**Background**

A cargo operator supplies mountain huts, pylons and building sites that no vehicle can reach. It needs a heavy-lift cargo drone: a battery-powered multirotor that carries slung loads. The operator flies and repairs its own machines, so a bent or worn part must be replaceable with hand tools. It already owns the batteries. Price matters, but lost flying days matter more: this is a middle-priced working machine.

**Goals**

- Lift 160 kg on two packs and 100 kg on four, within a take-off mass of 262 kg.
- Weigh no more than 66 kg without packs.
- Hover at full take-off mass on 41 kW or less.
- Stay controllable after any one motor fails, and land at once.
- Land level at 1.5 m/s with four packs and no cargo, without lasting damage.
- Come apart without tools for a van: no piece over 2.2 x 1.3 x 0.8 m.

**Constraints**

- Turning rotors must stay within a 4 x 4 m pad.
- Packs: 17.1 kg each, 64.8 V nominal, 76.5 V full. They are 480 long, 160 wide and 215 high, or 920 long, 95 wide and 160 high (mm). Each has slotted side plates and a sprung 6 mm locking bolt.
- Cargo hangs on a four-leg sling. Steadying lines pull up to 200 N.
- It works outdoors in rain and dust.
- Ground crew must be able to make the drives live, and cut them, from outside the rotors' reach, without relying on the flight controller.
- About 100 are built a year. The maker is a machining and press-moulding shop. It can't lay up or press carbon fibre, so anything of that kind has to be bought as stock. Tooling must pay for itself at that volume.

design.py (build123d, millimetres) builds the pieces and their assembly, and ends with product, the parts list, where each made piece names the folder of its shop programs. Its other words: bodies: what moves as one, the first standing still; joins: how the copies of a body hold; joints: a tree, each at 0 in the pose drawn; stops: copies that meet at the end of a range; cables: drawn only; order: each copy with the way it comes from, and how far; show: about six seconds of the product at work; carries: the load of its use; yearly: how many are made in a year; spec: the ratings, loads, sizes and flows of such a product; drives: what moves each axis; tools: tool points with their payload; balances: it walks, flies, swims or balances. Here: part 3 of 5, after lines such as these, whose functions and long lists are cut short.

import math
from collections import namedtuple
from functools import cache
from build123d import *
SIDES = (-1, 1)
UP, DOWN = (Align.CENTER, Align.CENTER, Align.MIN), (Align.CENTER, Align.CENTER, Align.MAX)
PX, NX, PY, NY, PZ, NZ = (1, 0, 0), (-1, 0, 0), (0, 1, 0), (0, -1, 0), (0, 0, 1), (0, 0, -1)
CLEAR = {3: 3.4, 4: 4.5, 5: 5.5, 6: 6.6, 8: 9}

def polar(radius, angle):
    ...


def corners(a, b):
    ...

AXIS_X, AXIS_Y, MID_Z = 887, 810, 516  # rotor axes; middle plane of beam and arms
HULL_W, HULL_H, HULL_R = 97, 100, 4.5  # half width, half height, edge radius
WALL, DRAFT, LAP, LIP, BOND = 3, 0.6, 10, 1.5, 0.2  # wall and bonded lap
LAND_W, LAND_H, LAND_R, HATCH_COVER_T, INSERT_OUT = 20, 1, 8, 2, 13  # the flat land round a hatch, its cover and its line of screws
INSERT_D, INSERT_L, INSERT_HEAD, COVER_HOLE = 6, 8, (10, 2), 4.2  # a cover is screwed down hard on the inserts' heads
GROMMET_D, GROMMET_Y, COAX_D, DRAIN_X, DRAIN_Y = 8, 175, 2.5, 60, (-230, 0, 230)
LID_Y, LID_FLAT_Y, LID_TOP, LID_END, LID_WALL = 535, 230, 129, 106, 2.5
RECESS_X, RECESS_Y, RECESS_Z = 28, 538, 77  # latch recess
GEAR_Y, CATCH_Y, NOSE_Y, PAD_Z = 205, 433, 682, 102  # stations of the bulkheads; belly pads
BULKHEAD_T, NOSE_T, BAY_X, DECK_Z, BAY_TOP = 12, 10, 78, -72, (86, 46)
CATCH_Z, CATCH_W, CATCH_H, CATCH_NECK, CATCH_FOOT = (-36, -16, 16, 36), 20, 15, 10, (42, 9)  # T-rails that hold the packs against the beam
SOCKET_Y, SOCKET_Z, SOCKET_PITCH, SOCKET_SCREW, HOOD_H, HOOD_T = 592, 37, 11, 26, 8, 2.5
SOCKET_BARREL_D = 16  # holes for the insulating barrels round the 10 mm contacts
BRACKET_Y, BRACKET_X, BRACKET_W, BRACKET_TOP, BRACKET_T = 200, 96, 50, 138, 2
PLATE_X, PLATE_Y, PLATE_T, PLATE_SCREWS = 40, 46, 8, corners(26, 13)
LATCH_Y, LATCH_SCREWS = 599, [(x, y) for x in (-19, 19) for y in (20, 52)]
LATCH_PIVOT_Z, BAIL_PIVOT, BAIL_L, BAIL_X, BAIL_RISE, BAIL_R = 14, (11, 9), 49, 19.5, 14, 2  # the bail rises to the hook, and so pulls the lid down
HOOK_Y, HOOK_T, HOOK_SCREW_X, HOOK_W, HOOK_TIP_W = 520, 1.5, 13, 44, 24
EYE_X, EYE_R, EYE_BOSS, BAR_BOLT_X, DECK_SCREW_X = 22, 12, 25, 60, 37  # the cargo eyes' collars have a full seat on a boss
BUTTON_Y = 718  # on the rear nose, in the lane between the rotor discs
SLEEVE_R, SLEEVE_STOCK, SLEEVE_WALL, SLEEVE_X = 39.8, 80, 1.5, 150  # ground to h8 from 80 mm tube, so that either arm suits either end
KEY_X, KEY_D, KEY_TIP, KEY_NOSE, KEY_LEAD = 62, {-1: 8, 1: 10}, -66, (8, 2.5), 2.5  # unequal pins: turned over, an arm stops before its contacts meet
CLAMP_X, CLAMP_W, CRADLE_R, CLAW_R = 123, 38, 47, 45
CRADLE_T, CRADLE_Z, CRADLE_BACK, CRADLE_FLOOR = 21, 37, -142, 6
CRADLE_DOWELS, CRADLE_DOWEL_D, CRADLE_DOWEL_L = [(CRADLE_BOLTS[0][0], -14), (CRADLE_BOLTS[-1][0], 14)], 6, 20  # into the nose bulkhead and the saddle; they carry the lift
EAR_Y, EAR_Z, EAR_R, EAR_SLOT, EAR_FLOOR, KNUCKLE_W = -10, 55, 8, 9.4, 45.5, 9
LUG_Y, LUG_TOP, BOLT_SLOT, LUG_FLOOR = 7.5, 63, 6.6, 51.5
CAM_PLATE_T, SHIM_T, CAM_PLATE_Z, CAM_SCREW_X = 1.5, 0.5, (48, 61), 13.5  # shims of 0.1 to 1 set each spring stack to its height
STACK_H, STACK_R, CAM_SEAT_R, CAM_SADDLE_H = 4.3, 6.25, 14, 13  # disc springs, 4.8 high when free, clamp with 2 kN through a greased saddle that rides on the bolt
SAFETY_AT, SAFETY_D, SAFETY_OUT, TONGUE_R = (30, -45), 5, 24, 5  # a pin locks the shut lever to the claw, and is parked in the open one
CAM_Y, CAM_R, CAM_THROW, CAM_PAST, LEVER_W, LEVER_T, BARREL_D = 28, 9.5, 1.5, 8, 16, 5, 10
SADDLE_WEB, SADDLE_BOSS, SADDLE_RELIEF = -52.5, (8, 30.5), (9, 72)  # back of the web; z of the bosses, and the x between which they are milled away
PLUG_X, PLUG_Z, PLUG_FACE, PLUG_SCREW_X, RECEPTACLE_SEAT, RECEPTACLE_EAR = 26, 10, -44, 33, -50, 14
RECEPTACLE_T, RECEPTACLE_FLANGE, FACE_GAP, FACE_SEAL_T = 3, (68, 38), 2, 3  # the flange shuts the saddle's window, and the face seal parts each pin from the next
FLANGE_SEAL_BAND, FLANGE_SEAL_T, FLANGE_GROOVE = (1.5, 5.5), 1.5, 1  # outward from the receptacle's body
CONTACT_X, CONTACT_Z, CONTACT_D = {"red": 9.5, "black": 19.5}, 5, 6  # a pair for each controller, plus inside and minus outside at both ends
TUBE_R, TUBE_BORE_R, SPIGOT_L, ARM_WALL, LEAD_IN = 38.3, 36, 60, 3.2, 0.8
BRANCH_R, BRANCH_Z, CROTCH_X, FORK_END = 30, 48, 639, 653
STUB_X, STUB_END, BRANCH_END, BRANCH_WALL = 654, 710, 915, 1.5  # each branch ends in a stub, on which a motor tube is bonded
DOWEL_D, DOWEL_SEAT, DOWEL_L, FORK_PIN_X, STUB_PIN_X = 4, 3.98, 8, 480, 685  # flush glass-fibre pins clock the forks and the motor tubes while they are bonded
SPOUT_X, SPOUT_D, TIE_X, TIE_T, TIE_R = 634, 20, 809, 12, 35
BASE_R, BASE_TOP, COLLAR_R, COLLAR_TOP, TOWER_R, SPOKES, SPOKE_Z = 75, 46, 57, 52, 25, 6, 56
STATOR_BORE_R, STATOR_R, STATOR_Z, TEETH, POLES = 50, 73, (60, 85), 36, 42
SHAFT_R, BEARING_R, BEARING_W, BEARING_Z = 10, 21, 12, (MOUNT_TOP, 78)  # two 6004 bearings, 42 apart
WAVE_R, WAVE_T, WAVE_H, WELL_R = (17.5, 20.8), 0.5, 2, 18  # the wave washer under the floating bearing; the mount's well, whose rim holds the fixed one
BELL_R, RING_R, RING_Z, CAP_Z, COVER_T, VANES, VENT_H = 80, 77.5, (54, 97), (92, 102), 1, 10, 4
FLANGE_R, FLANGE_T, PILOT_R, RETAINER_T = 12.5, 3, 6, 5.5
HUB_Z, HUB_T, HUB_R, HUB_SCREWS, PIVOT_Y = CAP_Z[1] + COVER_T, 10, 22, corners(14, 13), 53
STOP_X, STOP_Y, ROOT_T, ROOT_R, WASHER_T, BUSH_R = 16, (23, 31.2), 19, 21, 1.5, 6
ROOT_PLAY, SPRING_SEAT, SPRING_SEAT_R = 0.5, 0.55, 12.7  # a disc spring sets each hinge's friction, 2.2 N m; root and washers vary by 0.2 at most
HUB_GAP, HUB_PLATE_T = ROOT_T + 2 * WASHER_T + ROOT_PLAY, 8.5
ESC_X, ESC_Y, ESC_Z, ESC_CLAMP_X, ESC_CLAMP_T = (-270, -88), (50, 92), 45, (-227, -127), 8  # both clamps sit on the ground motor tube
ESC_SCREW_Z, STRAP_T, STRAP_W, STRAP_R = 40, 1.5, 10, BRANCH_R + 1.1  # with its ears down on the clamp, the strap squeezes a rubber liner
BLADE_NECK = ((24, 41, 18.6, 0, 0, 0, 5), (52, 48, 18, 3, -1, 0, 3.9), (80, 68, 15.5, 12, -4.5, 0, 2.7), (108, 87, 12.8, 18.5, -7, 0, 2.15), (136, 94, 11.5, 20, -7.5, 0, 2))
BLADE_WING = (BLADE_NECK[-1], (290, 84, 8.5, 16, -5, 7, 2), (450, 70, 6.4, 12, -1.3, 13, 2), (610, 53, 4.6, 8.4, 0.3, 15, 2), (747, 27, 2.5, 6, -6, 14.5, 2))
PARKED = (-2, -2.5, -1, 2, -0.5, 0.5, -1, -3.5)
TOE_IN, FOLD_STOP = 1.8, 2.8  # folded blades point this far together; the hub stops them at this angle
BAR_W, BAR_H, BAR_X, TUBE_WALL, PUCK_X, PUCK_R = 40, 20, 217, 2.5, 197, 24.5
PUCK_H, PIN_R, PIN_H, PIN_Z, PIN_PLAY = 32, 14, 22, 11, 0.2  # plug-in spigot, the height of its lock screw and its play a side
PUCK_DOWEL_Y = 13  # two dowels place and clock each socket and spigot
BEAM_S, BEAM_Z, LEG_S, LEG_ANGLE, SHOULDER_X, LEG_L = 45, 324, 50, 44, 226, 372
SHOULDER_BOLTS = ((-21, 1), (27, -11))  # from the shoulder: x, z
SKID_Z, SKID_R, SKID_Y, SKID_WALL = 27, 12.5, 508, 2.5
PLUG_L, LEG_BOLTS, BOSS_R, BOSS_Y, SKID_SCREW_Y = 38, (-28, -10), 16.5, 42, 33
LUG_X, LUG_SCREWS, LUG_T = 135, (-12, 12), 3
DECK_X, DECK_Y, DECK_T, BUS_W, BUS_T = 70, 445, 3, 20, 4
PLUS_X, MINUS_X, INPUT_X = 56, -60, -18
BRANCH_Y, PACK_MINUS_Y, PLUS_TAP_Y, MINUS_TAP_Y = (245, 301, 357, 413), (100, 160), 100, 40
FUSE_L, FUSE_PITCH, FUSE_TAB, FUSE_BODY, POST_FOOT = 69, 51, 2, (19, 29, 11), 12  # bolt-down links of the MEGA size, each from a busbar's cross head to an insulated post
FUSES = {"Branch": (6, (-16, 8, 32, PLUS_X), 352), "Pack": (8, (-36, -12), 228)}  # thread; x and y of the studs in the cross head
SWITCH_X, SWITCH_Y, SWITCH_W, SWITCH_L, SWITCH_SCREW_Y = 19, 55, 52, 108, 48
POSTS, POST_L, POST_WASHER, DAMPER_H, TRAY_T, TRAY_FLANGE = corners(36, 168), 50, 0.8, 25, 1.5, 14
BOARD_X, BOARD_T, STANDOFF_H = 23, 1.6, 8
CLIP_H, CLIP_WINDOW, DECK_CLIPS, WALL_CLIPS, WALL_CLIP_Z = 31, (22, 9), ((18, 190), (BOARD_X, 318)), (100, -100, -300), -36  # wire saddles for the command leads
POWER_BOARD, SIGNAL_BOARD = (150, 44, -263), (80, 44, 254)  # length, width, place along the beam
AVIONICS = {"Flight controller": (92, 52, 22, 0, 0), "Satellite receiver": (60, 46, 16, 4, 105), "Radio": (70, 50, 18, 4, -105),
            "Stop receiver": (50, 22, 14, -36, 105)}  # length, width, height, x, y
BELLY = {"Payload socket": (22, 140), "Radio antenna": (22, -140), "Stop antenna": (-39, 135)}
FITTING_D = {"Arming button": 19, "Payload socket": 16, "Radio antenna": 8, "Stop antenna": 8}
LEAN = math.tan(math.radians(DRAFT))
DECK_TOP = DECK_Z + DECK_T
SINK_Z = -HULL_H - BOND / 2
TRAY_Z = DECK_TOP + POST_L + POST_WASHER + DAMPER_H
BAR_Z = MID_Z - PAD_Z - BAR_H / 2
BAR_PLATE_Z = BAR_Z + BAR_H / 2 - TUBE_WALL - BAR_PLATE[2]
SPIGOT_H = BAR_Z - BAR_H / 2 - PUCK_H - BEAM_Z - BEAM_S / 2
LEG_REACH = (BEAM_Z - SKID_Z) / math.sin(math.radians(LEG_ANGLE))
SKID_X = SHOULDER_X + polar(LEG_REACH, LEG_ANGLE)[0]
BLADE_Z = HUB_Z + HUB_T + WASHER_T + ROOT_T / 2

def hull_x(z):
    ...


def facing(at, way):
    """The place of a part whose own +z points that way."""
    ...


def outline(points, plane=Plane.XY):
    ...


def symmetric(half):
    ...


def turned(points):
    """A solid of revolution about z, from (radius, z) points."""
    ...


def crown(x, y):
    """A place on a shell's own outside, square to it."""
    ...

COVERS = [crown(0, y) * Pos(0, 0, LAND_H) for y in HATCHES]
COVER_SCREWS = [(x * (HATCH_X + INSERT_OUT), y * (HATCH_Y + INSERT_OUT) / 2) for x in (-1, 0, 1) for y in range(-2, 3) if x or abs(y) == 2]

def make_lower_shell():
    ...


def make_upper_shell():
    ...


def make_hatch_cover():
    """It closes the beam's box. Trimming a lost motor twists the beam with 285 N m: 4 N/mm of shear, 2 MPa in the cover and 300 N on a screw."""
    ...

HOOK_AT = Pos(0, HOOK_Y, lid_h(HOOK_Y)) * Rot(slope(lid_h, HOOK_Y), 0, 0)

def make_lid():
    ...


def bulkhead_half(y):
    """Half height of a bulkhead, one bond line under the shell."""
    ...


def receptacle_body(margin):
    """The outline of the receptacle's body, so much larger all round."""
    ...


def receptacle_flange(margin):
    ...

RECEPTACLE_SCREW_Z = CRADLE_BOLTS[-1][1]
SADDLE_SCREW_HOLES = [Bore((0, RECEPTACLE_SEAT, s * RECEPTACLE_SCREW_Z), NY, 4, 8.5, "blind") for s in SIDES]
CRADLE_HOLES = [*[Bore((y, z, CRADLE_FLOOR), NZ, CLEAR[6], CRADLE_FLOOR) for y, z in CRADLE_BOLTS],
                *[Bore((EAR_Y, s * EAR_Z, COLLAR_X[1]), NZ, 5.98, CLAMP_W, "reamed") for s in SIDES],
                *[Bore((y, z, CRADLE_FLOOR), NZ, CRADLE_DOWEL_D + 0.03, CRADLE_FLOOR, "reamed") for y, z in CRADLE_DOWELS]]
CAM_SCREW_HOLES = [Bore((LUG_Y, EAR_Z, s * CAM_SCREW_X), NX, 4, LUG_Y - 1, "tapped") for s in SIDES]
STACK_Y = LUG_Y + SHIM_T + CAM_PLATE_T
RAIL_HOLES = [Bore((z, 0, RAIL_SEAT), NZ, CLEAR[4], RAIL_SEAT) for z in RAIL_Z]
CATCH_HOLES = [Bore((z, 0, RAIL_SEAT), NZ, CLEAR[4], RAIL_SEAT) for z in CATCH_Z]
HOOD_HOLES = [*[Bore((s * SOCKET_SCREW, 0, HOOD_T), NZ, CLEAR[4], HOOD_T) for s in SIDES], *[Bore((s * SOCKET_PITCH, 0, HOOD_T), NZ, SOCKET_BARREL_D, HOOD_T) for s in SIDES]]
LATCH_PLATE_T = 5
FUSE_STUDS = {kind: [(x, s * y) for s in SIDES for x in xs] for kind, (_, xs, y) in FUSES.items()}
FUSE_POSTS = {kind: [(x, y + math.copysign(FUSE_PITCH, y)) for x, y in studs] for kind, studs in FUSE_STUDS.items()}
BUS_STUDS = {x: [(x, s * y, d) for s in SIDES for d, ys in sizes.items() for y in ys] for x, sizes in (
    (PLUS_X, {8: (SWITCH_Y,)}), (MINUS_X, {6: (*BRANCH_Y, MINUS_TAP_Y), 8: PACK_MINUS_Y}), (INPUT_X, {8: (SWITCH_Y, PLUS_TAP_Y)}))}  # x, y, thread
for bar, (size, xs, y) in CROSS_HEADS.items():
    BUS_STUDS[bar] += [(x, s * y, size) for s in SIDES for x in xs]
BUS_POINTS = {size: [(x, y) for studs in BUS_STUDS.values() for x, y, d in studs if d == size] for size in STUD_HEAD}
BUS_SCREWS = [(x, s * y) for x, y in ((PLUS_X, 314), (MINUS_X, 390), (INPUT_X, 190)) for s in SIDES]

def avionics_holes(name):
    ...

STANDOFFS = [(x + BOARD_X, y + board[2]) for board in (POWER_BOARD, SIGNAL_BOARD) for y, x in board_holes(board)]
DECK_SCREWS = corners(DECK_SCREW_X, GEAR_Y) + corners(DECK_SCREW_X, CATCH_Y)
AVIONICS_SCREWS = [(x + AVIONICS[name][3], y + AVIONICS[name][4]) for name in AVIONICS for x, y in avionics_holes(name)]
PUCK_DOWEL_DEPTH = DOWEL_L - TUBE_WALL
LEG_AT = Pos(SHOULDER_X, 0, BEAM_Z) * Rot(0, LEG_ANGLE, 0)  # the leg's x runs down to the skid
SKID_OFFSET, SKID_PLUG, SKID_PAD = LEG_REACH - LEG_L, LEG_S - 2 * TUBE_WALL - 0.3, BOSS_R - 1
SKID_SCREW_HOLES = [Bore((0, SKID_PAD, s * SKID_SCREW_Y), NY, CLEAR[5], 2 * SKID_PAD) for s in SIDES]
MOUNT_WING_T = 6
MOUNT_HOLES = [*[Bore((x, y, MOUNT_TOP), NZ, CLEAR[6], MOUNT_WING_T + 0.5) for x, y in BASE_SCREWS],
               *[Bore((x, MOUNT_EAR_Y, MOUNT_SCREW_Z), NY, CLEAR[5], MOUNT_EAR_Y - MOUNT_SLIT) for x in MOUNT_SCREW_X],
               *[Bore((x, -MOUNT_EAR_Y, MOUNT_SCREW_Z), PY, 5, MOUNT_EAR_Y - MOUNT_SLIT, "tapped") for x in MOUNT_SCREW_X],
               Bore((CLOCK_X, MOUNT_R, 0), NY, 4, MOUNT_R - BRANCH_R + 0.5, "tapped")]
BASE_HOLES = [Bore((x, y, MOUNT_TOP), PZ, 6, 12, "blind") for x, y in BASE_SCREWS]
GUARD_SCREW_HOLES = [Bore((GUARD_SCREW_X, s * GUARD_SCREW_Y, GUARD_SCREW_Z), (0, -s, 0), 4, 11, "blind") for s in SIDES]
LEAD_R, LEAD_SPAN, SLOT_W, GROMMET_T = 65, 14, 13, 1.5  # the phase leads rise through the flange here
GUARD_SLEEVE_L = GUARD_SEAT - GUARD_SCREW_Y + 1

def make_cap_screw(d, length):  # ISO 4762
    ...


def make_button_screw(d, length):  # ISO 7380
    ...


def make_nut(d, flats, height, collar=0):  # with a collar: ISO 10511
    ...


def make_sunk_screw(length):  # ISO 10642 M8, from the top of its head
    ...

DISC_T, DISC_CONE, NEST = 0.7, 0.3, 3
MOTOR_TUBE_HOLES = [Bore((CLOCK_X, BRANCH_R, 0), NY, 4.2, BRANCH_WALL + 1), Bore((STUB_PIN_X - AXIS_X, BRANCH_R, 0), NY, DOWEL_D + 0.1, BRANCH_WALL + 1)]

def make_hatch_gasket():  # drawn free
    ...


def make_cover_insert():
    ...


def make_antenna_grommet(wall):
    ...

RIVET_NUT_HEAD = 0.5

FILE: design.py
def make_strap_liner():  # 1.5 thick, squeezed to 1.1
    with BuildPart() as liner:
        revolve(outline([(r, s * STRAP_W / 2) for r, s in ((BRANCH_R, -1), (STRAP_R, -1), (STRAP_R, 1), (BRANCH_R, 1))], Plane.XZ).rotate(Axis.Z, 100), Axis.Z, 160)
    return liner.part


def make_bearing_ring(r0, r1):
    bore, rim = (0.6, 0.1) if r0 == SHAFT_R else (0.1, 0.6)
    low = [(r0, bore), (r0 + bore, 0), (r1 - rim, 0), (r1, rim)]
    return turned([*low, *[(r, BEARING_W - z) for r, z in reversed(low)]])


def make_board_standoff():  # M3 x 8 with a 6 mm stud
    with BuildPart() as post:
        with BuildSketch():
            RegularPolygon(2.75, 6, major_radius=False)
        extrude(amount=STANDOFF_H)
        with Locations((0, 0, STANDOFF_H)):
            Cylinder(1.5, 6, align=DOWN, mode=Mode.SUBTRACT)
        Cylinder(1.5, 6, align=DOWN)
    return post.part


POST_M = 4  # thread, major diameter
POST_AF = 7  # width across flats
POST_DEPTH = 10  # thread depth from each end; half of L where it runs right through


def make_post_standoff():
    up = (Align.CENTER, Align.CENTER, Align.MIN)
    with BuildPart() as standoff:
        Cylinder(0.59 * POST_AF, POST_L, align=up)
        chamfer(standoff.edges().filter_by(GeomType.CIRCLE), 0.08 * POST_AF)  # turned ends, which cut the hexagon's corners
        with BuildSketch():
            RegularPolygon(POST_AF / 2, 6, major_radius=False, rotation=30)
        extrude(amount=POST_L, mode=Mode.INTERSECT)
        with Locations((0, 0, 0), (0, 0, POST_L - POST_DEPTH)):
            Cylinder(POST_M / 2, POST_DEPTH, align=up, mode=Mode.SUBTRACT)  # threads, at their major diameter
    return standoff.part


def make_damper():
    """Four loops of 0.8 mm wire rope between two studded ends, drawn at its loaded height."""
    end, loop = 4, (DAMPER_H - 4) / 2
    with BuildPart() as rope:
        with BuildSketch(Plane.YZ.offset(6)):
            with Locations((0, DAMPER_H / 2 + loop)):
                Circle(0.4)
        revolve(axis=Axis((6, 0, DAMPER_H / 2), PY), revolution_arc=180)
    with BuildPart() as damper:
        for foot, up in ((0, 1), (DAMPER_H, -1)):
            add(turned([(r, foot + up * z) for r, z in ((0, -10), (2, -10), (2, 0), (7, 0), (7, end), (0, end))]))
        with PolarLocations(0, 4, 45):
            add(rope.part)
    return damper.part


def make_washer():  # ISO 7089 M4
    return turned([(2.15, 0), (4.5, 0), (4.5, POST_WASHER), (2.15, POST_WASHER)])


EYE_COLLAR, EYE_THREAD = 11, 16


def make_swivel_eye():  # it turns on its bolt, and so lines up with the sling
    with BuildPart() as eye:
        add(turned([(0, 0), (EYE_R, 0), (EYE_R, 6), (8.5, EYE_COLLAR), (0, EYE_COLLAR)]))
        with Locations(Location((0, 0, 24), (90, 0, 0))):
            Torus(16, 4.5)
        add(turned([(0, 0), (4.1, 0), (4.1, EYE_COLLAR), (6.5, EYE_COLLAR), (6.5, 24), (0, 24)]), mode=Mode.SUBTRACT)
    return eye.part


def make_eye_bolt():
    with BuildPart() as bolt:
        add(turned([(0, -EYE_THREAD), (3.3, -EYE_THREAD), (4, 0.7 - EYE_THREAD), (4, EYE_COLLAR), (6.3, EYE_COLLAR), (6.3, EYE_COLLAR + 4), (0, EYE_COLLAR + 4)]))
        with BuildSketch(Plane.XY.offset(EYE_COLLAR + 4)):
            RegularPolygon(3, 6, major_radius=False)
        extrude(amount=-3.5, mode=Mode.SUBTRACT)
    return bolt.part


SWING_L = 40


def make_swing_bolt():  # DIN 444 M6 x 40
    with BuildPart() as bolt:
        Cylinder(7, KNUCKLE_W)
        with Locations(Rot(0, 90, 0)):
            Cylinder(3, SWING_L, align=UP)
        Cylinder(3.03, KNUCKLE_W, mode=Mode.SUBTRACT)
    return bolt.part


LOCK_L = 48


def make_lock_screw():
    with BuildPart() as screw:
        add(turned([(0, -LOCK_L), (3.3, -LOCK_L), (4, 0.7 - LOCK_L), (4, 0), (6, 0), (6, 4), (10.5, 4), (11, 4.5), (11, 11.5), (10.5, 12), (0, 12)]))
        with PolarLocations(13.5, 6):
            Cylinder(4, 12, align=UP, mode=Mode.SUBTRACT)
    return screw.part


def make_latch_base():
    with BuildPart() as base:
        with BuildSketch():
            with Locations((0, 36)):
                RectangleRounded(48, 44, 5)
            with Locations((0, 5)):
                Rectangle(21, 24)
            with Locations(*LATCH_SCREWS):
                Circle(CLEAR[4] / 2, mode=Mode.SUBTRACT)
        extrude(amount=2)
        with Locations((-9.5, 0, 0), (9.5, 0, 0)):
            Box(2, 12, 18, align=UP)
        with Locations(facing((0, 0, LATCH_PIVOT_Z), PX)):
            Cylinder(2.5, 28)
        extrude(outline([(55, 2), (56, 2), (56, 14.4), (58.5, 14.4), (56, 17), (55, 17)], Plane.YZ), 4, both=True)  # safety catch
    return base.part


def make_latch_lever():
    with BuildPart() as lever:
        extrude(outline([(-7, 10), (-3, 5), (14, 4), (50, 11), (66, 11), (66, 13), (50, 15), (0, 21), (-7, 18)], Plane.YZ), 14, both=True)
        extrude(outline([(-9, 0), (50, 0), (50, 13), (8, 18), (8, 22), (-9, 22)], Plane.YZ), 11, both=True, mode=Mode.SUBTRACT)
        with Locations((0, 54, 13)):
            Box(9, 4.4, 8, mode=Mode.SUBTRACT)
        for y, z, r in ((0, LATCH_PIVOT_Z, 2.52), (*BAIL_PIVOT, BAIL_R + 0.02)):
            with Locations(Location((0, y, z), (0, 90, 0))):
                Cylinder(r, 30, mode=Mode.SUBTRACT)
    return lever.part


def make_latch_bail():
    plane = Plane((0, *BAIL_PIVOT), x_dir=PX, z_dir=(0, *polar(1, 90 - BAIL_RISE)))
    with BuildPart() as bail:
        with BuildLine(plane):
            FilletPolyline((-8, 0), (-BAIL_X, 0), (-BAIL_X, -BAIL_L), (BAIL_X, -BAIL_L), (BAIL_X, 0), (8, 0), radius=2.5)
        with BuildSketch(Plane((-8, *BAIL_PIVOT), z_dir=NX)):
            Circle(BAIL_R)
        sweep()
        with Locations(*[plane.location * facing((s * BAIL_X, -BAIL_L / 2, 0), PY) for s in SIDES]):  # a coil spring in each leg
            Cylinder(4.5, 26)
    return bail.part


ANTENNA_H, ANTENNA_STUD = 57, 8


def make_satellite_antenna():
    return turned([(0, -ANTENNA_STUD), (4, -ANTENNA_STUD), (4, 0), (14, 0), (14, 14), (13.3, 15), (13.3, ANTENNA_H - 2), (11.5, ANTENNA_H), (0, ANTENNA_H)])


SOCKET_BODY, SOCKET_TAIL, SOCKET_CRIMPS = (44, 24, 46), 60, {"red": 17.5, "black": 36.5}  # the crimp barrels end at -x, at these depths


def make_battery_socket():
    """Its flange lies against the inside of the shell; two insulating barrels pass through it. The wider bore, at -x, is plus, and the 10 mm contacts lie too deep for a finger."""
    with BuildPart() as socket:
        with BuildSketch():
            RectangleRounded(2 * SOCKET_SCREW + 12, SOCKET_BODY[1], 5)
            with Locations((-SOCKET_SCREW, 0), (SOCKET_SCREW, 0)):
                Circle(2, mode=Mode.SUBTRACT)
        extrude(amount=-6)
        Box(*SOCKET_BODY, align=DOWN)
        with Locations(*[facing((0, 0, -depth), NX) for depth in SOCKET_CRIMPS.values()]):
            Cylinder(8.5, SOCKET_TAIL, align=UP)
        with Locations((-SOCKET_PITCH, 0), (SOCKET_PITCH, 0)):
            Cylinder(SOCKET_BARREL_D / 2 - 0.2, WALL + HOOD_H - 1, align=UP)
        for x, r in ((-SOCKET_PITCH, 5.7), (SOCKET_PITCH, 5.2)):
            with Locations((x, 0, WALL + HOOD_H)):
                Cylinder(r, 36, align=DOWN, mode=Mode.SUBTRACT)
    return socket.part


PLUG_BACK, RECEPTACLE_BACK, CONTACT_L = -18, -80, 16  # the key pins' full diameter is in the saddle before the contacts meet
CONTACTS = [at for x in CONTACT_X.values() for at in corners(x, CONTACT_Z)]


def make_arm_plug():
    """The leads' crimped contacts click into its back, inside the outline that passes the sleeve's window."""
    with BuildPart() as plug:
        with BuildSketch(Plane.XZ.offset(-PLUG_FACE)):
            RectangleRounded(2 * PLUG_SCREW_X + 12, 2 * PLUG_Z + 4, 4)
            with Locations((-PLUG_SCREW_X, 0), (PLUG_SCREW_X, 0)):
                Circle(CLEAR[4] / 2, mode=Mode.SUBTRACT)
        extrude(amount=-8)
        Cylinder(SLEEVE_R, 2 * SLEEVE_X, rotation=(0, 90, 0), mode=Mode.SUBTRACT)
        with Locations(*[facing((s * PLUG_SCREW_X, -SLEEVE_R - 0.7, 0), PY) for s in SIDES]):
            Cylinder(3.7, 2, align=UP, mode=Mode.SUBTRACT)
        with BuildSketch(Plane.XZ.offset(-PLUG_FACE)):
            RectangleRounded(2 * PLUG_X, 2 * PLUG_Z, 4)
        extrude(amount=PLUG_FACE - PLUG_BACK)
        with BuildSketch(Plane.XZ.offset(-PLUG_FACE)):
            with Locations(*CONTACTS):
                Circle(CONTACT_D / 2)
            Rectangle(8, 12)
        extrude(amount=CONTACT_L)
    return plug.part

def contact_holes():
    with BuildSketch() as holes:
        with Locations(*CONTACTS):
            Circle(CONTACT_D / 2 + 0.03)
        Rectangle(8.2, 12.2)
    return holes.sketch


def make_arm_receptacle():
    """It is screwed in from the arm's side, and draws out that way on its leads."""
    seat, (inner, outer) = Plane.XZ.offset(-RECEPTACLE_SEAT), FLANGE_SEAL_BAND
    with BuildPart() as socket:
        with BuildSketch(seat):
            add(receptacle_flange(0))
            with GridLocations(0, 2 * RECEPTACLE_SCREW_Z, 1, 2):
                Circle(CLEAR[4] / 2, mode=Mode.SUBTRACT)
        extrude(amount=-RECEPTACLE_T)
        extrude(seat * (receptacle_body(outer + 0.5) - receptacle_body(inner - 0.5)), -FLANGE_GROOVE, mode=Mode.SUBTRACT)
        extrude(Plane.XZ.offset(FACE_GAP - PLUG_FACE) * receptacle_body(0), PLUG_FACE - RECEPTACLE_BACK - FACE_GAP)
        extrude(Plane.XZ.offset(-PLUG_FACE) * contact_holes(), CONTACT_L + 1, mode=Mode.SUBTRACT)
    return socket.part


def make_flange_seal():  # drawn free
    with BuildPart() as seal:
        with BuildSketch(Plane.XZ.offset(-RECEPTACLE_SEAT - FLANGE_GROOVE)):
            add(receptacle_body(FLANGE_SEAL_BAND[1]))
            add(receptacle_body(FLANGE_SEAL_BAND[0]), mode=Mode.SUBTRACT)
        extrude(amount=FLANGE_SEAL_T)
    return seal.part


def make_face_seal():  # drawn free; the clamps squeeze it by a third, with 50 N
    with BuildPart() as seal:
        with BuildSketch(Plane.XZ.offset(-PLUG_FACE)):
            add(receptacle_body(0))
            add(contact_holes(), mode=Mode.SUBTRACT)
        extrude(amount=FACE_SEAL_T)
    return seal.part


TAB_T, SWITCH_EAR = 3, 6
SWITCH_H = DECK_TOP + BUS_T + TAB_T - SINK_Z


def make_soft_start_switch():
    """Its insulated base lies on the heat sink, and its two tabs of copper foils on the input and plus busbars."""
    with BuildPart() as switch:
        with BuildSketch():
            RectangleRounded(SWITCH_W, SWITCH_L, 4)
            with GridLocations(0, 2 * SWITCH_SCREW_Y, 1, 2):
                Circle(CLEAR[4] / 2, mode=Mode.SUBTRACT)
        extrude(amount=SWITCH_EAR)
        Box(SWITCH_W, 80, SWITCH_H, align=UP)
        with BuildSketch(Plane.XY.offset(SWITCH_H - TAB_T)):
            RectangleRounded(PLUS_X - INPUT_X + BUS_W, 30, 3)
            with Locations((INPUT_X - SWITCH_X, 0), (PLUS_X - SWITCH_X, 0)):
                Circle(CLEAR[8] / 2, mode=Mode.SUBTRACT)
        extrude(amount=TAB_T)
    return switch.part


LUG_RISE = 35
LUGS = {"Branch lug": (6, 7, 16), "Pack lug": (8, 12, 20), "Tap lug": (6, 3, 20), "Fused lug": (8, 8, 34)}  # stud; bore and length of the barrel


def lug_mouth(name):
    """Where the cable leaves a lug, in its y and z."""
    stud, bore, barrel = LUGS[name]
    run, rise = polar(barrel, LUG_RISE)
    return 1.7 * stud + run + bore / 4, 0.82 * (bore / 2 + 1) + 0.2 + rise


def make_cable_lug(name):
    stud, bore, barrel = LUGS[name]
    with BuildPart() as lug:
        with BuildSketch():
            with Locations((0, stud)):
                RectangleRounded(2.5 * stud, 4.5 * stud, 5)
            Circle(CLEAR[stud] / 2, mode=Mode.SUBTRACT)
        extrude(amount=TAB_T)
        with Locations(facing((0, *lug_mouth(name)), (0, *polar(1, LUG_RISE)))):
            Cylinder(bore / 2 + 1, barrel, align=DOWN)
    return lug.part


def make_avionics(name):
    length, width, height, *_ = AVIONICS[name]
    with BuildPart() as case:
        with BuildSketch():
            RectangleRounded(width, length, 4)
        extrude(amount=height)
        chamfer(case.edges().group_by(Axis.Z)[-1], 1.5)
        with Locations(*[(0, s * length / 2, height / 2) for s in SIDES]):  # rows of keyed, latching sockets
            with GridLocations(12, 0, width // 15, 1):
                Box(10, 2, 6)
        if name == "Flight controller":
            with Locations(*[(s * width / 2, 0, height / 2) for s in SIDES]):
                with GridLocations(0, 16, 1, 4):
                    Box(2, 12, 6)
        with Locations(*avionics_holes(name)):
            Cylinder(1.5, 6, align=UP, mode=Mode.SUBTRACT)
    return case.part


FITTING_DEPTH = {"Arming button": 32, "Payload socket": WALL + 12, "Radio antenna": 14, "Stop antenna": 14}


def make_panel_fitting(name, head):
    """A panel part: head is its outline outside the shell."""
    r, depth = FITTING_D[name] / 2, FITTING_DEPTH[name]
    return turned([(0, -depth), (r, -depth), (r, 0), *head])


def make_stub_antenna(name):
    return make_panel_fitting(name, [(6.5, 0), (6.5, 8), (4.5, 40), (0, 42)])


GX_RING = 4  # pins on the circle
GX_MID = 0  # pins in the middle, 0 or 1
GX_PC = 7.6  # pins' circle
GX_PIND = 1.5  # pin diameter
GX_THREAD = 16  # thread, pitch 1 mm
GX_FRONT = 11.5  # from the panel's back to the front end
GX_FLANGE = 19  # flange diameter
GX_FT = 2.5  # flange thickness
GX_REAR = 16  # diameter behind the flange
GX_BACK = 7.5  # from the panel's back to the insert's end
GX_CUP = 4.5  # length of the solder cups
GX_L = 23.5  # length overall
GX_INSIDE = 13.2  # bore for the plug
GX_NUT = 18  # nut across flats
GX_NUTT = 2  # nut thickness


def make_gx_shell():
    with BuildPart() as shell:
        with BuildSketch(Plane.XY.offset(-GX_BACK)):
            Circle(GX_REAR / 2)
        extrude(amount=GX_BACK)
        with BuildSketch(Plane.XY.offset(-GX_FT)):
            Circle(GX_FLANGE / 2)
        extrude(amount=GX_FT)
        with BuildSketch():
            Circle(GX_THREAD / 2)
        extrude(amount=GX_FRONT)
        chamfer(shell.faces().sort_by(Axis.Z)[-1].edges(), 0.4)
        Cylinder(GX_INSIDE / 2, 3 * GX_L, mode=Mode.SUBTRACT)
        with Locations((0, GX_INSIDE / 2, 0)):  # the slot for the plug's key
            Box(2.2, 1.2, GX_FRONT + 1, align=(Align.CENTER, Align.CENTER, Align.MIN), mode=Mode.SUBTRACT)
    return shell.part


def make_gx_insert():
    with BuildPart() as insert:
        with Locations((0, 0, -GX_BACK)):
            Cylinder(GX_INSIDE / 2, GX_BACK + 1, align=(Align.CENTER, Align.CENTER, Align.MIN))
        with PolarLocations(GX_PC / 2, GX_RING, start_angle=90 + 180 / GX_RING):
            Cylinder(GX_PIND / 2 + 0.03, 3 * GX_L, mode=Mode.SUBTRACT)
        if GX_MID:
            Cylinder(GX_PIND / 2 + 0.03, 3 * GX_L, mode=Mode.SUBTRACT)
    return insert.part


def make_gx_pins():
    with BuildPart() as pins:
        with BuildSketch(Plane.XY.offset(-GX_BACK - GX_CUP)) as ends:
            with PolarLocations(GX_PC / 2, GX_RING, start_angle=90 + 180 / GX_RING):
                Circle(GX_PIND / 2)
            if GX_MID:
                Circle(GX_PIND / 2)
        extrude(amount=GX_L - 2)
        chamfer(pins.faces().group_by(Axis.Z)[-1].edges(), 0.2 * GX_PIND)
        with BuildSketch(Plane.XY.offset(-GX_BACK - GX_CUP)):  # hollow ends for the solder
            with PolarLocations(GX_PC / 2, GX_RING, start_angle=90 + 180 / GX_RING):
                Circle(0.32 * GX_PIND)
            if GX_MID:
                Circle(0.32 * GX_PIND)
        extrude(amount=GX_CUP - 0.5, mode=Mode.SUBTRACT)
    return pins.part


def make_gx_nut():
    with BuildPart() as nut:
        with BuildSketch(Plane.XY.offset(2)):
            RegularPolygon(GX_NUT / 2, 6, major_radius=False)
            Circle(GX_THREAD / 2 + 0.04, mode=Mode.SUBTRACT)
        extrude(amount=GX_NUTT)
    return nut.part


def make_stator_core():
    with BuildPart() as core:
        with BuildSketch(Plane.XY.offset(STATOR_Z[0])):
            Circle(STATOR_R)
            Circle(STATOR_R - 2, mode=Mode.SUBTRACT)
            with PolarLocations(STATOR_R - 1, TEETH, 180 / TEETH):
                Rectangle(4, 2.5, mode=Mode.SUBTRACT)
            with PolarLocations((STATOR_BORE_R + STATOR_R) / 2, TEETH):
                Rectangle(STATOR_R - STATOR_BORE_R - 2, 4)
            Circle(STATOR_BORE_R + 4)
            Circle(STATOR_BORE_R, mode=Mode.SUBTRACT)
        extrude(amount=STATOR_Z[1] - STATOR_Z[0])
    return core.part


WINDING_Z = STATOR_Z[0] - 7


def make_stator_winding():
    high, middle = STATOR_Z[1] - STATOR_Z[0], sum(STATOR_Z) / 2
    with BuildPart() as coil:
        with BuildSketch(Plane.YZ.offset(STATOR_BORE_R + 5)):
            with Locations((0, middle)):
                RectangleRounded(9, high + 10, 4)
                Rectangle(4.1, high + 0.1, mode=Mode.SUBTRACT)
        extrude(amount=15)
    with BuildPart() as winding:
        with PolarLocations(0, TEETH):
            add(coil.part)
        add(turned([(LEAD_R - 5, WINDING_Z), (LEAD_R + 4, WINDING_Z), (LEAD_R + 4, WINDING_Z + 3), (LEAD_R - 5, WINDING_Z + 3)]))
    return winding.part


def make_magnet_ring():
    with BuildPart() as ring:
        add(turned([(RING_R, RING_Z[0]), (BELL_R, RING_Z[0]), (BELL_R, RING_Z[1]), (RING_R, RING_Z[1])]))
        with BuildSketch(Plane.XY.offset(STATOR_Z[0] - 1)):
            with PolarLocations(STATOR_R + 0.8, POLES):
                Rectangle(RING_R - STATOR_R, 9, align=(Align.MIN, Align.CENTER))
        extrude(amount=STATOR_Z[1] - STATOR_Z[0] + 2)
    return ring.part


ESC_SEAM_Y, ESC_LUG_X = ESC_Y[1] - 18, (ESC_X[0] + 60, ESC_X[0] + 130)
SPOUT_END, LAMP_AT = 24, facing((ESC_X[0] + 9, ESC_Y[1] - 7, 0), (-14, 18, 0))


def make_controller():
    """Potted speed controller: fins on both faces, a raised band, and a spout that leads its cables into the arm."""
    (x0, x1), (y0, y1) = ESC_X, ESC_Y
    with BuildPart() as case:
        extrude(outline([(x0, y0), (x1, y0), (x1, y1 - 8), (x1 - 6, y1), (x0 + 18, y1), (x0, y1 - 14)]), ESC_Z, both=True)
        extrude(outline([(x0, -ESC_Z + 9), (x0 + 9, -ESC_Z), (x1 - 9, -ESC_Z), (x1, -ESC_Z + 9), (x1, ESC_Z - 9), (x1 - 9, ESC_Z), (x0 + 9, ESC_Z), (x0, ESC_Z - 9)], Plane.XZ),
                y1, both=True, mode=Mode.INTERSECT)
        with BuildSketch(Plane.XZ.offset(-ESC_SEAM_Y)):  # the seam between the case's halves
            with Locations(((x0 + x1) / 2, 0)):
                Rectangle(x1 - x0 + 2, 2 * ESC_Z + 2)
                RectangleRounded(x1 - x0 - 1, 2 * ESC_Z - 1, 15, mode=Mode.SUBTRACT)
        extrude(amount=0.8, mode=Mode.SUBTRACT)
        with Locations(*[facing((x, ESC_SEAM_Y - 6, s * (ESC_Z - 1)), PY) for x in ESC_LUG_X for s in SIDES]):  # and the lugs of the screws that join them
            Cylinder(4, 14, align=UP)
        for first, count, thick, top in ((x0 + 24, 4, 2.4, 6), (x0 + 96, 14, 2.4, 6), (x0 + 68, 1, 40, 14)):
            for k in range(count):
                fin = symmetric([(ESC_Z - 1, y1 - 2), (ESC_Z - 7, y1 + top)])
                extrude(outline([(y, z) for z, y in fin], Plane.YZ.offset(first + 6 * k)), thick / 2, both=True)
        with BuildSketch(Plane.XY):
            with Locations((sum(ESC_CLAMP_X) / 2, y0)):
                with GridLocations(10.5, 0, 8, 1):
                    Rectangle(3, y0 - 14, align=(Align.CENTER, Align.MAX))
        extrude(amount=ESC_SCREW_Z - 2, both=True)
        Cylinder(BRANCH_R + 2, 800, rotation=(0, 90, 0), mode=Mode.SUBTRACT)
        with Locations(facing((SPOUT_X - AXIS_X, SPOUT_END, 0), PY)):
            Cylinder(SPOUT_D / 2 - 0.2, y0 - SPOUT_END, align=UP)
        with Locations(*[facing((x, y0, s * ESC_SCREW_Z), PY) for x in ESC_CLAMP_X for s in SIDES]):
            Cylinder(2, 10, align=UP, mode=Mode.SUBTRACT)
        with Locations(*[facing((x, y0, s * (ESC_Z - 4)), NY) for x in (x0 + 22, x0 + 60, x0 + 130, x1 - 22) for s in SIDES]):  # heads of the case's screws
            Cylinder(2.8, 2.5, align=UP)
        with Locations(*[facing((x1, y1 - 16, s * (ESC_Z - 15)), PX) for s in SIDES]):  # and of the two that hold the leads' gland
            Cylinder(2.8, 1.5, align=UP)
    return case.part


def make_controller_lamp():
    with BuildPart() as lens:
        with BuildSketch(Plane(LAMP_AT.position, x_dir=PZ, z_dir=Plane(LAMP_AT).z_dir)):
            RectangleRounded(52, 17, 6)
        extrude(amount=4, taper=15)
    return lens.part


def blade_section(x, chord, thick, pitch, lead, rise, full, hand):
    """An airfoil, or near the root a rounded bar; hand 1 has its leading edge at +y."""
    points, foil = [], 2 / full
    for k in range(21):
        c, s = (round(v, 9) for v in polar(1, 18 * k))
        u, v = math.copysign(abs(c) ** foil, c), math.copysign(abs(s) ** foil, s)
        wing = max(0, 1 - (full - 2) / 2)
        point = Vector(u * chord / 2, v * thick / 2 * (1 + 0.45 * wing * u) + 0.035 * wing * chord * (0.6 - u * u)).rotate(Axis.Z, pitch)
        points.append((x, hand * (point.X + lead), point.Y + rise))
    return Face(Wire([Edge.make_spline(side, parameters=list(range(11))) for side in (points[:11], points[10:])]))


def make_blade(hand):
    """One blade of a 63 x 24 inch folding propeller, pointing along +x from its pivot."""
    with BuildPart() as blade:
        with BuildSketch():
            Circle(ROOT_R)
            Rectangle(BLADE_NECK[0][0] + 6, 2 * ROOT_R, align=(Align.MIN, Align.CENTER))
        extrude(amount=ROOT_T / 2, both=True)
        for rows in (BLADE_NECK, BLADE_WING):
            loft([blade_section(*row, hand) for row in rows])
        Cylinder(BUSH_R, ROOT_T, mode=Mode.SUBTRACT)
    return blade.part


# ---------------------------------------------------------------- places

BODY = Pos(0, 0, MID_Z)
BELLY_UP = BODY * Rot(0, 180, 0)
TURNS = [Rot(0, 0, 180), Rot(0, 0, 0)]  # front, rear: the two ends are alike
ENDS = [BODY * turn for turn in TURNS]
ARMS = [end * Pos(0, AXIS_Y, 0) for end in ENDS]
ACROSS = Plane.YZ.location  # for pieces whose own z runs along an arm
CLAMPS = [arm * Pos(s * CLAMP_X, 0, 0) * ACROSS for arm in ARMS for s in SIDES]
CRADLES = [arm * Rot(0, a, 0) * Pos(HULL_W, 0, 0) * ACROSS for arm in ARMS for a in (180, 0)]
GEARS = [turn * Pos(0, GEAR_Y, 0) for turn in TURNS]
LEGS = [gear * Rot(0, 0, a) * LEG_AT for gear in GEARS for a in (180, 0)]
SKID_CLAMPS = [leg * Pos(LEG_REACH, 0, 0) * Rot(90, 0, 0) for leg in LEGS]
SKIDS = [turn * Pos(SKID_X, 0, SKID_Z) * Rot(0, LEG_ANGLE, 0) * Rot(90, 0, 0) for turn in TURNS]
BRACKETS = [end * Pos(0, BRACKET_Y, BRACKET_TOP) for end in ENDS]
LATCHES = [end * Pos(0, LATCH_Y, RECESS_Z) for end in ENDS]
DECK = BODY * Pos(0, 0, DECK_TOP)
TRAY = BODY * Pos(0, 0, TRAY_Z + TRAY_T)

Drive = namedtuple("Drive", "name arm side level motor controller rotor spin")
DRIVES = []
for e, (end, ahead) in enumerate((("front", -1), ("rear", 1))):
    for side, level in ((-1, 1), (-1, -1), (1, 1), (1, -1)):
        motor = ARMS[e] * Rot(0, 0, 90 - 90 * side) * Rot(90 - 90 * level, 0, 0) * Pos(AXIS_X, 0, BRANCH_Z)
        DRIVES.append(Drive(f"{end} {'right' if side * ahead > 0 else 'left'} {'upper' if level > 0 else 'lower'}", e, side, level,
                            motor, motor * Rot(90 + 90 * side, 0, 0), motor * Rot(0, 0, level * PARKED[len(DRIVES)]), -side * level))
MOTORS, CONTROLLERS, ROTORS = [d.motor for d in DRIVES], [d.controller for d in DRIVES], [d.rotor for d in DRIVES]


def point(place, at=(0, 0, 0)):
    return [round(v, 3) for v in (place * Pos(*at)).position]


def way(place, vector):
    return [round(v, 5) + 0.0 for v in (place * Pos(*vector)).position - place.position]


def each(frames, places):
    return [frame * place for frame in frames for place in places]


def heads(bores, lift=0):
    """Places of the screws that go into these bores, their heads so far above the mouths."""
    return [facing(Vector(b.at) - Vector(b.along) * lift, -Vector(b.along)) for b in bores]


def on_sides(*stations):
    """Places on the beam's sides: +z points out and +x up."""
    return [BODY * Plane((s * HULL_W, y, 0), x_dir=PZ, z_dir=(s, 0, 0)).location for y in stations for s in SIDES]


def blade_place(drive, pivot):
    """Blades are fitted camber up, also on the inverted motors; folded, they point to the beam."""
    return drive.rotor * Pos(0, pivot * PIVOT_Y, BLADE_Z) * Rot(0, 0, 180 + pivot * TOE_IN) * Rot(90 - 90 * drive.level, 0, 0)


def lug_place(x, y):
    """On a busbar, or on the far tab of a fuse."""
    return DECK * Pos(x, y, BUS_T + FUSE_TAB * ((x, y) in FUSE_POSTS["Branch"] + FUSE_POSTS["Pack"])) * Rot(0, 0, 0 if y > 0 else 180)


SOCKETS = [BODY * Plane((s * hull_x(SOCKET_Z), t * SOCKET_Y, SOCKET_Z), x_dir=(0, t, 0), z_dir=(s, 0, LEAN)).location for s in SIDES for t in SIDES]  # plus lies toward the beam's middle
FITTINGS = {"Arming button": BODY * crown(0, BUTTON_Y), **{name: BELLY_UP * crown(-x, y) for name, (x, y) in BELLY.items()}}
FITTING_NAMES = {"Arming button": ("sealed arming push button 19 mm, latching, two poles, with ring lamp, 24 V, 5 A", "stainless steel 304", 22),
                 "Radio antenna": ("stub antenna 2.4 GHz, M8 bulkhead mount", "brass", 12), "Stop antenna": ("stub antenna 868 MHz, M8 bulkhead mount", "brass", 12)}  # as sold, material, grams
PAYLOAD_SOCKET = ("Payload socket", "Payload socket insert", "Payload socket pins")
BOARDS = [DECK * Pos(BOARD_X, board[2], STANDOFF_H) * Rot(0, 0, 90) for board in (POWER_BOARD, SIGNAL_BOARD)]
PIVOTS = [Pos(0, s * PIVOT_Y, HUB_Z + HUB_T) for s in SIDES]
SWITCHES = [BODY * Pos(SWITCH_X, s * SWITCH_Y, SINK_Z) for s in SIDES]
LUG_STUDS = {name: [(x, s * y) for s in SIDES for y in ys] + FUSE_POSTS.get(name.split()[0], []) for name, x, ys in (
    ("Branch lug", MINUS_X, BRANCH_Y), ("Pack lug", MINUS_X, PACK_MINUS_Y), ("Fused lug", INPUT_X, (PLUS_TAP_Y,)), ("Tap lug", MINUS_X, (MINUS_TAP_Y,)))}
NUTS = {d: [lug_place(*at) * Pos(0, 0, FUSE_TAB if at in FUSE_STUDS[kind] else TAB_T) for at in BUS_POINTS[d] + FUSE_POSTS[kind]] for kind, (d, _, _) in FUSES.items()}
LIVE_STUDS = [(x, y) for x, y, _ in BUS_STUDS[INPUT_X]] + FUSE_POSTS["Pack"]  # ahead of the switches
EYES = each(ENDS, [Pos(s * EYE_X, CATCH_Y, -bulkhead_half(CATCH_Y)) * Rot(180, 0, 90) for s in SIDES])
INSERTS = each([BODY * cover for cover in COVERS], [Pos(x, y) for x, y in COVER_SCREWS])
STUD_NAMES = {6: ("Busbar stud", "Busbar nut"), 8: ("Main stud", "Main nut")}
PUCKS = each(GEARS, [Pos(s * PUCK_X, 0, BEAM_Z + BEAM_S / 2) * Rot(0, 0, 90 + 90 * s) for s in SIDES])
SHOULDERS = each(GEARS, [facing((s * (SHOULDER_X + x), 0, BEAM_Z + z), PY) for s in SIDES for x, z in SHOULDER_BOLTS])
ANKLES = each(LEGS, [facing((LEG_L + x, 0, 0), PY) for x in LEG_BOLTS])
CAM_SEATS = each(CLAMPS, [Plane((LUG_Y, EAR_Z, 0), x_dir=NZ, z_dir=PX).location])
LUG_FEET = each(GEARS, [Pos(LUG_X, y, BEAM_Z - BEAM_S / 2) * Rot(180, 0, 0) for y in LUG_SCREWS])
RAILS, CATCHES = on_sides(-GEAR_Y, GEAR_Y), on_sides(-CATCH_Y, 0, CATCH_Y)
FLIP = Rot(180, 0, 0)

AT = {
    "Lower shell": [BELLY_UP], "Upper shell": [BODY], "Lid": [BODY],
    "Main bulkhead": each(ENDS, [Pos(0, GEAR_Y, 0) * Rot(90, 0, 0)]),
    "End bulkhead": each(ENDS, [Pos(0, CATCH_Y, 0) * Rot(90, 0, 0)]),
    "Nose bulkhead": each(ENDS, [Pos(0, NOSE_Y, 0) * Rot(90, 0, 0)]),
    "Hatch gasket": each([BODY], COVERS), "Hatch cover": each([BODY], [cover * Pos(0, 0, INSERT_HEAD[1]) for cover in COVERS]),
    "Cover insert": INSERTS, "Cover screw": each(INSERTS, [Pos(0, 0, INSERT_HEAD[1] + HATCH_COVER_T)]),
    "Antenna grommet": each(ENDS, [Pos(0, BRACKET_Y, LID_TOP)]), "Crown grommet": each(ENDS, [crown(0, GROMMET_Y)]),
    "Saddle": ARMS, "Arm receptacle": ARMS, "Flange seal": ARMS, "Key cap": each(ARMS, [facing((s * KEY_X, SADDLE_WEB, 0), NY) for s in SIDES]),
    "Receptacle screw": each(ARMS, heads(SADDLE_SCREW_HOLES, RECEPTACLE_T)),
    "Cradle": CRADLES, "Cradle bolt": each(CRADLES, heads(CRADLE_HOLES[:4])),
    "Cradle dowel": each(CRADLES, [Pos(y, z, CRADLE_FLOOR - CRADLE_DOWEL_L) for y, z in CRADLE_DOWELS]),
    "Claw": CLAMPS, "Cam lever": CLAMPS, "Cam saddle": each(CAM_SEATS, [Pos(0, 0, STACK_Y + STACK_H - LUG_Y)]),
    "Clamp spring": each(CLAMPS, [facing((STACK_Y + STACK_H / 2 + s * (DISC_CONE + (k + 1) * DISC_T), EAR_Z, 0), (-s, 0, 0)) for s in SIDES for k in range(NEST)[::s]]),
    "Safety pin": [clamp * facing((*SAFETY_AT, -s * LEVER_W / 2), (0, 0, -s)) for clamp, s in zip(CLAMPS, 2 * SIDES)],
    "Swing bolt": each(CLAMPS, [Pos(EAR_Y, EAR_Z, 0)]), "Barrel nut": each(CLAMPS, [Pos(CAM_Y, EAR_Z, 0)]),
    "Clamp pin": [clamp * facing((EAR_Y, t * EAR_Z, 18 * s), (0, 0, -s)) for clamp, s in zip(CLAMPS, 2 * SIDES) for t in SIDES],
    "Cam shim": CAM_SEATS, "Cam plate": each(CAM_SEATS, [Pos(0, 0, SHIM_T)]), "Cam screw": each(CLAMPS, heads(CAM_SCREW_HOLES, SHIM_T + CAM_PLATE_T)),
    "Battery rail": RAILS, "Rail screw": each(RAILS, heads(RAIL_HOLES)),
    "Battery catch": CATCHES, "Catch screw": each(CATCHES, heads(CATCH_HOLES)),
    "Catch nut": each(on_sides(0), [Pos(z, 0, hull_x(z) - HULL_W - WALL) * FLIP * Rot(0, 0, 30) for z in CATCH_Z]),
    "Battery socket": each(SOCKETS, [Pos(0, 0, -WALL)]), "Socket hood": SOCKETS, "Hood screw": each(SOCKETS, heads(HOOD_HOLES[:2])),
    "Lid bracket": BRACKETS, "Antenna plate": BRACKETS, "Satellite antenna": each(BRACKETS, [Pos(0, 0, PLATE_T)]),
    "Bracket screw": each(BRACKETS, [facing((x, y, LID_TOP - LID_WALL - BRACKET_TOP), NZ) for x, y in PLATE_SCREWS]),
    "Lid hook": each(ENDS, [HOOK_AT]),
    "Hook screw": each(ENDS, [HOOK_AT * Pos(s * HOOK_SCREW_X, 0, HOOK_T) for s in SIDES]),
    "Hook nut": each(ENDS, [HOOK_AT * Pos(s * HOOK_SCREW_X, 0, -LID_WALL) * FLIP for s in SIDES]),
    "Latch base": LATCHES, "Latch lever": LATCHES, "Latch bail": LATCHES,
    "Latch plate": each(LATCHES, [Pos(0, 0, -WALL - LATCH_PLATE_T)]), "Latch screw": each(LATCHES, [Pos(x, y, 2) for x, y in LATCH_SCREWS]),
    "Cargo eye": EYES, "Eye bolt": EYES,
    **{name: [FITTINGS[name]] for name in FITTING_NAMES}, **{f"{name} nut": [FITTINGS[name] * Pos(0, 0, -WALL) * FLIP] for name in FITTING_NAMES},
    **{name: [FITTINGS["Payload socket"] * Pos(0, 0, -WALL)] for name in PAYLOAD_SOCKET}, "Payload socket nut": [FITTINGS["Payload socket"] * Pos(0, 0, -2)],
    "Deck": [BODY * Pos(0, 0, DECK_Z)], "Deck screw": [DECK * Pos(x, y) for x, y in DECK_SCREWS],
    "Plus busbar": [DECK * Pos(PLUS_X, 0)], "Minus busbar": [DECK * Pos(MINUS_X, 0)], "Input busbar": [DECK * Pos(INPUT_X, 0)],
    "Busbar screw": [DECK * Pos(x, y, -DECK_T) * FLIP for x, y in BUS_SCREWS],
    "Heat sink": [BODY * Pos(SWITCH_X, 0, SINK_Z) * Rot(0, 0, 90)],
    "Soft start switch": SWITCHES, "Switch screw": each(SWITCHES, [Pos(0, s * SWITCH_SCREW_Y, SWITCH_EAR) for s in SIDES]),
    **{name: [lug_place(*at) for at in studs] for name, studs in LUG_STUDS.items()},
    **{f"{kind} fuse": [lug_place(*at) for at in FUSE_STUDS[kind]] for kind in FUSES}, **{f"{kind} post": [DECK * Pos(*at) for at in FUSE_POSTS[kind]] for kind in FUSES},
    **{stud: [DECK * Pos(*at) for at in BUS_POINTS[d]] for d, (stud, _) in STUD_NAMES.items()}, **{nut: NUTS[d] for d, (_, nut) in STUD_NAMES.items()},
    "Terminal cap": [lug_place(*at) * Pos(0, 0, TAB_T) for at in LIVE_STUDS],
    "Lead clip": [*[DECK * Pos(*at) for at in DECK_CLIPS], *[BODY * Plane((hull_x(WALL_CLIP_Z) - WALL, y, WALL_CLIP_Z), x_dir=(LEAN, 0, 1), z_dir=(-1, 0, LEAN)).location for y in WALL_CLIPS]],
    "Power board": BOARDS[:1], "Signal board": BOARDS[1:],
    "Board standoff": [DECK * Pos(x, y) for x, y in STANDOFFS], "Board screw": [DECK * Pos(x, y, STANDOFF_H + BOARD_T) for x, y in STANDOFFS],
    "Standoff nut": [DECK * Pos(x, y, -DECK_T) * FLIP for x, y in STANDOFFS],
    "Tray post": [DECK * Pos(x, y) for x, y in POSTS], "Post screw": [DECK * Pos(x, y, -DECK_T) * FLIP for x, y in POSTS],
    "Post washer": [DECK * Pos(x, y, POST_L) for x, y in POSTS], "Tray damper": [DECK * Pos(x, y, POST_L + POST_WASHER) for x, y in POSTS],
    "Avionics tray": [BODY * Pos(0, 0, TRAY_Z)], "Tray nut": [TRAY * Pos(x, y) for x, y in POSTS],
    **{name: [TRAY * Pos(*size[3:])] for name, size in AVIONICS.items()},
    "Avionics screw": [TRAY * Pos(x, y, -TRAY_T) * FLIP for x, y in AVIONICS_SCREWS],
    "Gear bar": each(GEARS, [Pos(0, 0, BAR_Z)]),
    "Bar plate": each(GEARS, [Pos(s * BAR_BOLT_X, 0, BAR_PLATE_Z) * Rot(0, 0, 90 - 90 * s) for s in SIDES]),
    "Bar bolt": each(GEARS, [Pos(s * BAR_BOLT_X, 0, BAR_PLATE_Z) * FLIP for s in SIDES]),
    "Leg socket": each(PUCKS, [Pos(0, 0, SPIGOT_H)]), "Socket screw": each(PUCKS, [Pos(0, 0, SPIGOT_H + PUCK_H + TUBE_WALL)]),
    "Leg spigot": PUCKS, "Spigot screw": each(PUCKS, [Pos(0, 0, -TUBE_WALL) * FLIP]),
    "Socket dowel": each(PUCKS, [Pos(0, s * PUCK_DOWEL_Y, SPIGOT_H + PUCK_H - PUCK_DOWEL_DEPTH) for s in SIDES]),
    "Spigot dowel": each(PUCKS, [Pos(0, s * PUCK_DOWEL_Y, -TUBE_WALL) for s in SIDES]),
    "Lock screw": each(PUCKS, [facing((PUCK_R, 0, SPIGOT_H + PIN_Z), PX)]),
    "Gear beam": each(GEARS, [Pos(0, 0, BEAM_Z)]), "Leg": LEGS, "Shoulder spacer": SHOULDERS,
    "Shoulder bolt": each(SHOULDERS, [Pos(0, 0, LEG_S / 2)]), "Shoulder nut": each(SHOULDERS, [Pos(0, 0, -LEG_S / 2) * FLIP]),
    "Skid clamp": SKID_CLAMPS, "Leg bolt": each(ANKLES, [Pos(0, 0, LEG_S / 2)]), "Leg nut": each(ANKLES, [Pos(0, 0, -LEG_S / 2) * FLIP]),
    "Skid": SKIDS, "Skid screw": each(SKID_CLAMPS, heads(SKID_SCREW_HOLES)),
    "Skid nut": each(SKID_CLAMPS, [facing((0, -SKID_PAD, s * SKID_SCREW_Y), NY) for s in SIDES]),
    "Foot": [turn * Pos(SKID_X, 0, SKID_Z) * end * Pos(0, SKID_Y, 0) for turn in TURNS for end in TURNS],
    "Lug rivet nut": LUG_FEET, "Tie lug": each(GEARS, [Pos(LUG_X, 0, BEAM_Z - BEAM_S / 2 - RIVET_NUT_HEAD - LUG_T) * Rot(0, 0, 180)]),
    "Lug screw": each(LUG_FEET, [Pos(0, 0, RIVET_NUT_HEAD + LUG_T)]),
    "Arm sleeve": ARMS, "Arm tube": ARMS, "Arm plug": ARMS, "Face seal": ARMS,
    "Plug screw": each(ARMS, [facing((s * PLUG_SCREW_X, PLUG_FACE, 0), NY) for s in SIDES]),
    "Plug rivet nut": each(ARMS, [facing((s * PLUG_SCREW_X, -SLEEVE_R, 0), NY) for s in SIDES]),
    **{name: each(ARMS, [facing((s * KEY_X, KEY_TIP, 0), PY)]) for name, s in zip(("Key pin", "Thick key pin"), SIDES)},
    "Right fork": ARMS, "Left fork": each(ARMS, TURNS[:1]),

    "Fork dowel": each(ARMS, [Pos(s * FORK_PIN_X, 0, -TUBE_R) for s in SIDES]), "Stub dowel": each(MOTORS, [facing(MOTOR_TUBE_HOLES[1].at, NY)]),
    "Fork tie": each(ARMS, [turn * Plane((TIE_X, 0, 0), x_dir=PZ, z_dir=PX).location for turn in TURNS]),
    "Tube cap": each(ARMS, [turn * Plane((BRANCH_END, 0, s * BRANCH_Z), x_dir=NZ, z_dir=PX).location for turn in TURNS for s in SIDES[::-1]]),
    **{name: MOTORS for name in ("Motor tube", "Motor mount", "Motor base", "Stator core", "Stator winding", "Motor guard")},
    **{name: ROTORS for name in ("Magnet ring", "Rotor cap", "Rotor shaft")},
    "Lead grommet": [d.motor * Pos(0, 0, BASE_TOP) * Rot(0, 0, -90 * d.side) for d in DRIVES],
    "Mount screw": each(MOTORS, heads(MOUNT_HOLES[4:7])), "Clocking screw": each(MOTORS, heads(MOUNT_HOLES[-1:])),
    "Base screw": each(MOTORS, heads(BASE_HOLES, MOUNT_WING_T)),
    "Guard sleeve": each(MOTORS, heads(GUARD_SCREW_HOLES)), "Guard screw": each(MOTORS, heads(GUARD_SCREW_HOLES, GUARD_SLEEVE_L)),
    "Bearing outer ring": each(MOTORS, [Pos(0, 0, z) for z in BEARING_Z]), "Bearing inner ring": each(MOTORS, [Pos(0, 0, z) for z in BEARING_Z]),
    "Bearing spacer": each(MOTORS, [Pos(0, 0, BEARING_Z[0] + BEARING_W)]), "Wave washer": each(MOTORS, [Pos(0, 0, BEARING_Z[1] - WAVE_H)]),
    "Shaft retainer": each(MOTORS, [Pos(0, 0, BEARING_Z[0] - RETAINER_T)]), "Shaft screw": each(MOTORS, [Pos(0, 0, BEARING_Z[0] - RETAINER_T) * FLIP]),
    "Cap cover": each(ROTORS, [Pos(0, 0, CAP_Z[1])]), "Hub": each(ROTORS, [Pos(0, 0, HUB_Z)]),
    "Hub screw": each(ROTORS, [Pos(x, y, HUB_Z + HUB_T) for x, y in HUB_SCREWS]),
    "Hub plate": each(ROTORS, [Pos(0, 0, HUB_Z + HUB_T + HUB_GAP)]),
    "Blade bush": each(ROTORS, PIVOTS), "Pivot bolt": each(ROTORS, each(PIVOTS, [Pos(0, 0, HUB_GAP + HUB_PLATE_T)])),
    "Blade washer": each(ROTORS, [pivot * Pos(0, 0, z) for z in (0, WASHER_T + ROOT_T) for pivot in PIVOTS]),
    "Blade spring": each(ROTORS, each(PIVOTS, [Pos(0, 0, HUB_GAP - ROOT_PLAY)])),
    "Anticlockwise blade": [blade_place(d, s) for d in DRIVES if d.spin > 0 for s in SIDES],
    "Clockwise blade": [blade_place(d, s) for d in DRIVES if d.spin < 0 for s in SIDES],
    "Controller": CONTROLLERS, "Controller lamp": CONTROLLERS,
    "Controller clamp": each(CONTROLLERS, [Pos(x, 0, 0) * ACROSS for x in ESC_CLAMP_X]),
    "Controller strap": each(CONTROLLERS, [Pos(x, 0, 0) * Rot(90, 0, 0) for x in ESC_CLAMP_X]),
    "Strap liner": each(CONTROLLERS, [Pos(x, 0, 0) * ACROSS for x in ESC_CLAMP_X]),
    "Controller screw": each(CONTROLLERS, [facing((x, -STRAP_T, s * ESC_SCREW_Z), NY) for x in ESC_CLAMP_X for s in SIDES]),
}


def placed(name, piece):
    return [place * piece for place in AT[name]]


# Every screw that has no lock nut goes in with threadlocker.
FASTENERS = {
    "Receptacle screw": "ISO7380 M4x10", "Cradle bolt": "ISO4762 M6x20", "Cam screw": "ISO7380 M4x8", "Rail screw": "ISO4762 M4x16",
    "Catch screw": "ISO4762 M4x16", "Catch nut": "ISO10511 M4", "Clocking screw": "ISO7380 M4x6", "Hood screw": "ISO7380 M4x12",
    "Bracket screw": "ISO4762 M4x18", "Hook screw": "ISO7380 M4x10", "Hook nut": "ISO10511 M4", "Latch screw": "ISO7380 M4x10",
    "Deck screw": "ISO4762 M4x12", "Switch screw": "ISO4762 M4x12",
    "Board screw": "ISO7380 M3x6", "Standoff nut": "ISO4032 M3", "Post screw": "ISO7380 M4x10",
    "Post washer": "ISO7089 M4", "Tray nut": "ISO10511 M4", "Avionics screw": "ISO7380 M3x6", "Bar bolt": "ISO4762 M8x30",
    "Socket screw": "ISO4762 M8x12", "Spigot screw": "ISO4762 M8x16", "Shoulder bolt": "ISO7380 M8x60", "Shoulder nut": "ISO10511 M8",
    "Leg bolt": "ISO7380 M6x60", "Leg nut": "ISO10511 M6", "Skid screw": "ISO4762 M5x40", "Skid nut": "ISO10511 M5", "Lug screw": "ISO7380 M4x14",
    "Plug screw": "ISO7380 M4x14", "Mount screw": "ISO4762 M5x18", "Base screw": "ISO4762 M6x16", "Guard screw": "ISO7380 M4x20",
    "Shaft screw": "ISO10642 M8x20", "Hub screw": "ISO4762 M6x20", "Pivot bolt": "ISO4762 M8x20", "Controller screw": "ISO4762 M4x60",
    "Cover screw": "ISO7380 M4x8",
}
BRIGHT = {**dict.fromkeys(("Pivot bolt", "Controller screw", "Mount screw", "Leg bolt"), "stainless steel"), "Shoulder bolt": "#b9bcc0 zinc flake"}  # the last are class 10.9


def fastener(name):
    standard, size = FASTENERS[name].split()
    sizes = [int(v) for v in size.lstrip("M").split("x")]
    if standard in ("ISO4032", "ISO10511"):
        return make_nut(*sizes, *{3: (5.5, 2.4), 4: (7, 3.2, 1.8), 5: (8, 4.7, 1.5), 6: (10, 5.2, 1.8), 8: (13, 6.8, 2.4)}[sizes[0]])
    if standard == "ISO10642":
        return make_sunk_screw(sizes[1])
    return {"ISO4762": make_cap_screw, "ISO7380": make_button_screw}[standard](*sizes)


if __name__ == "__main__":
    assembly = Compound(children=[
        *placed("Lower shell", make_lower_shell()),  # Lower shell
        *placed("Upper shell", make_upper_shell()),  # Upper shell
        *placed("Lid", make_lid()),  # Lid
        *placed("Hatch cover", make_hatch_cover()),  # Hatch cover
        *placed("Hatch gasket", make_hatch_gasket()),  # Hatch gasket
        *placed("Cover insert", make_cover_insert()),  # Cover insert
        *placed("Cover screw", fastener("Cover screw")),  # Cover screw
        *placed("Crown grommet", make_antenna_grommet(WALL)),  # Crown grommet
        *placed("Antenna grommet", make_antenna_grommet(LID_WALL)),  # Antenna grommet
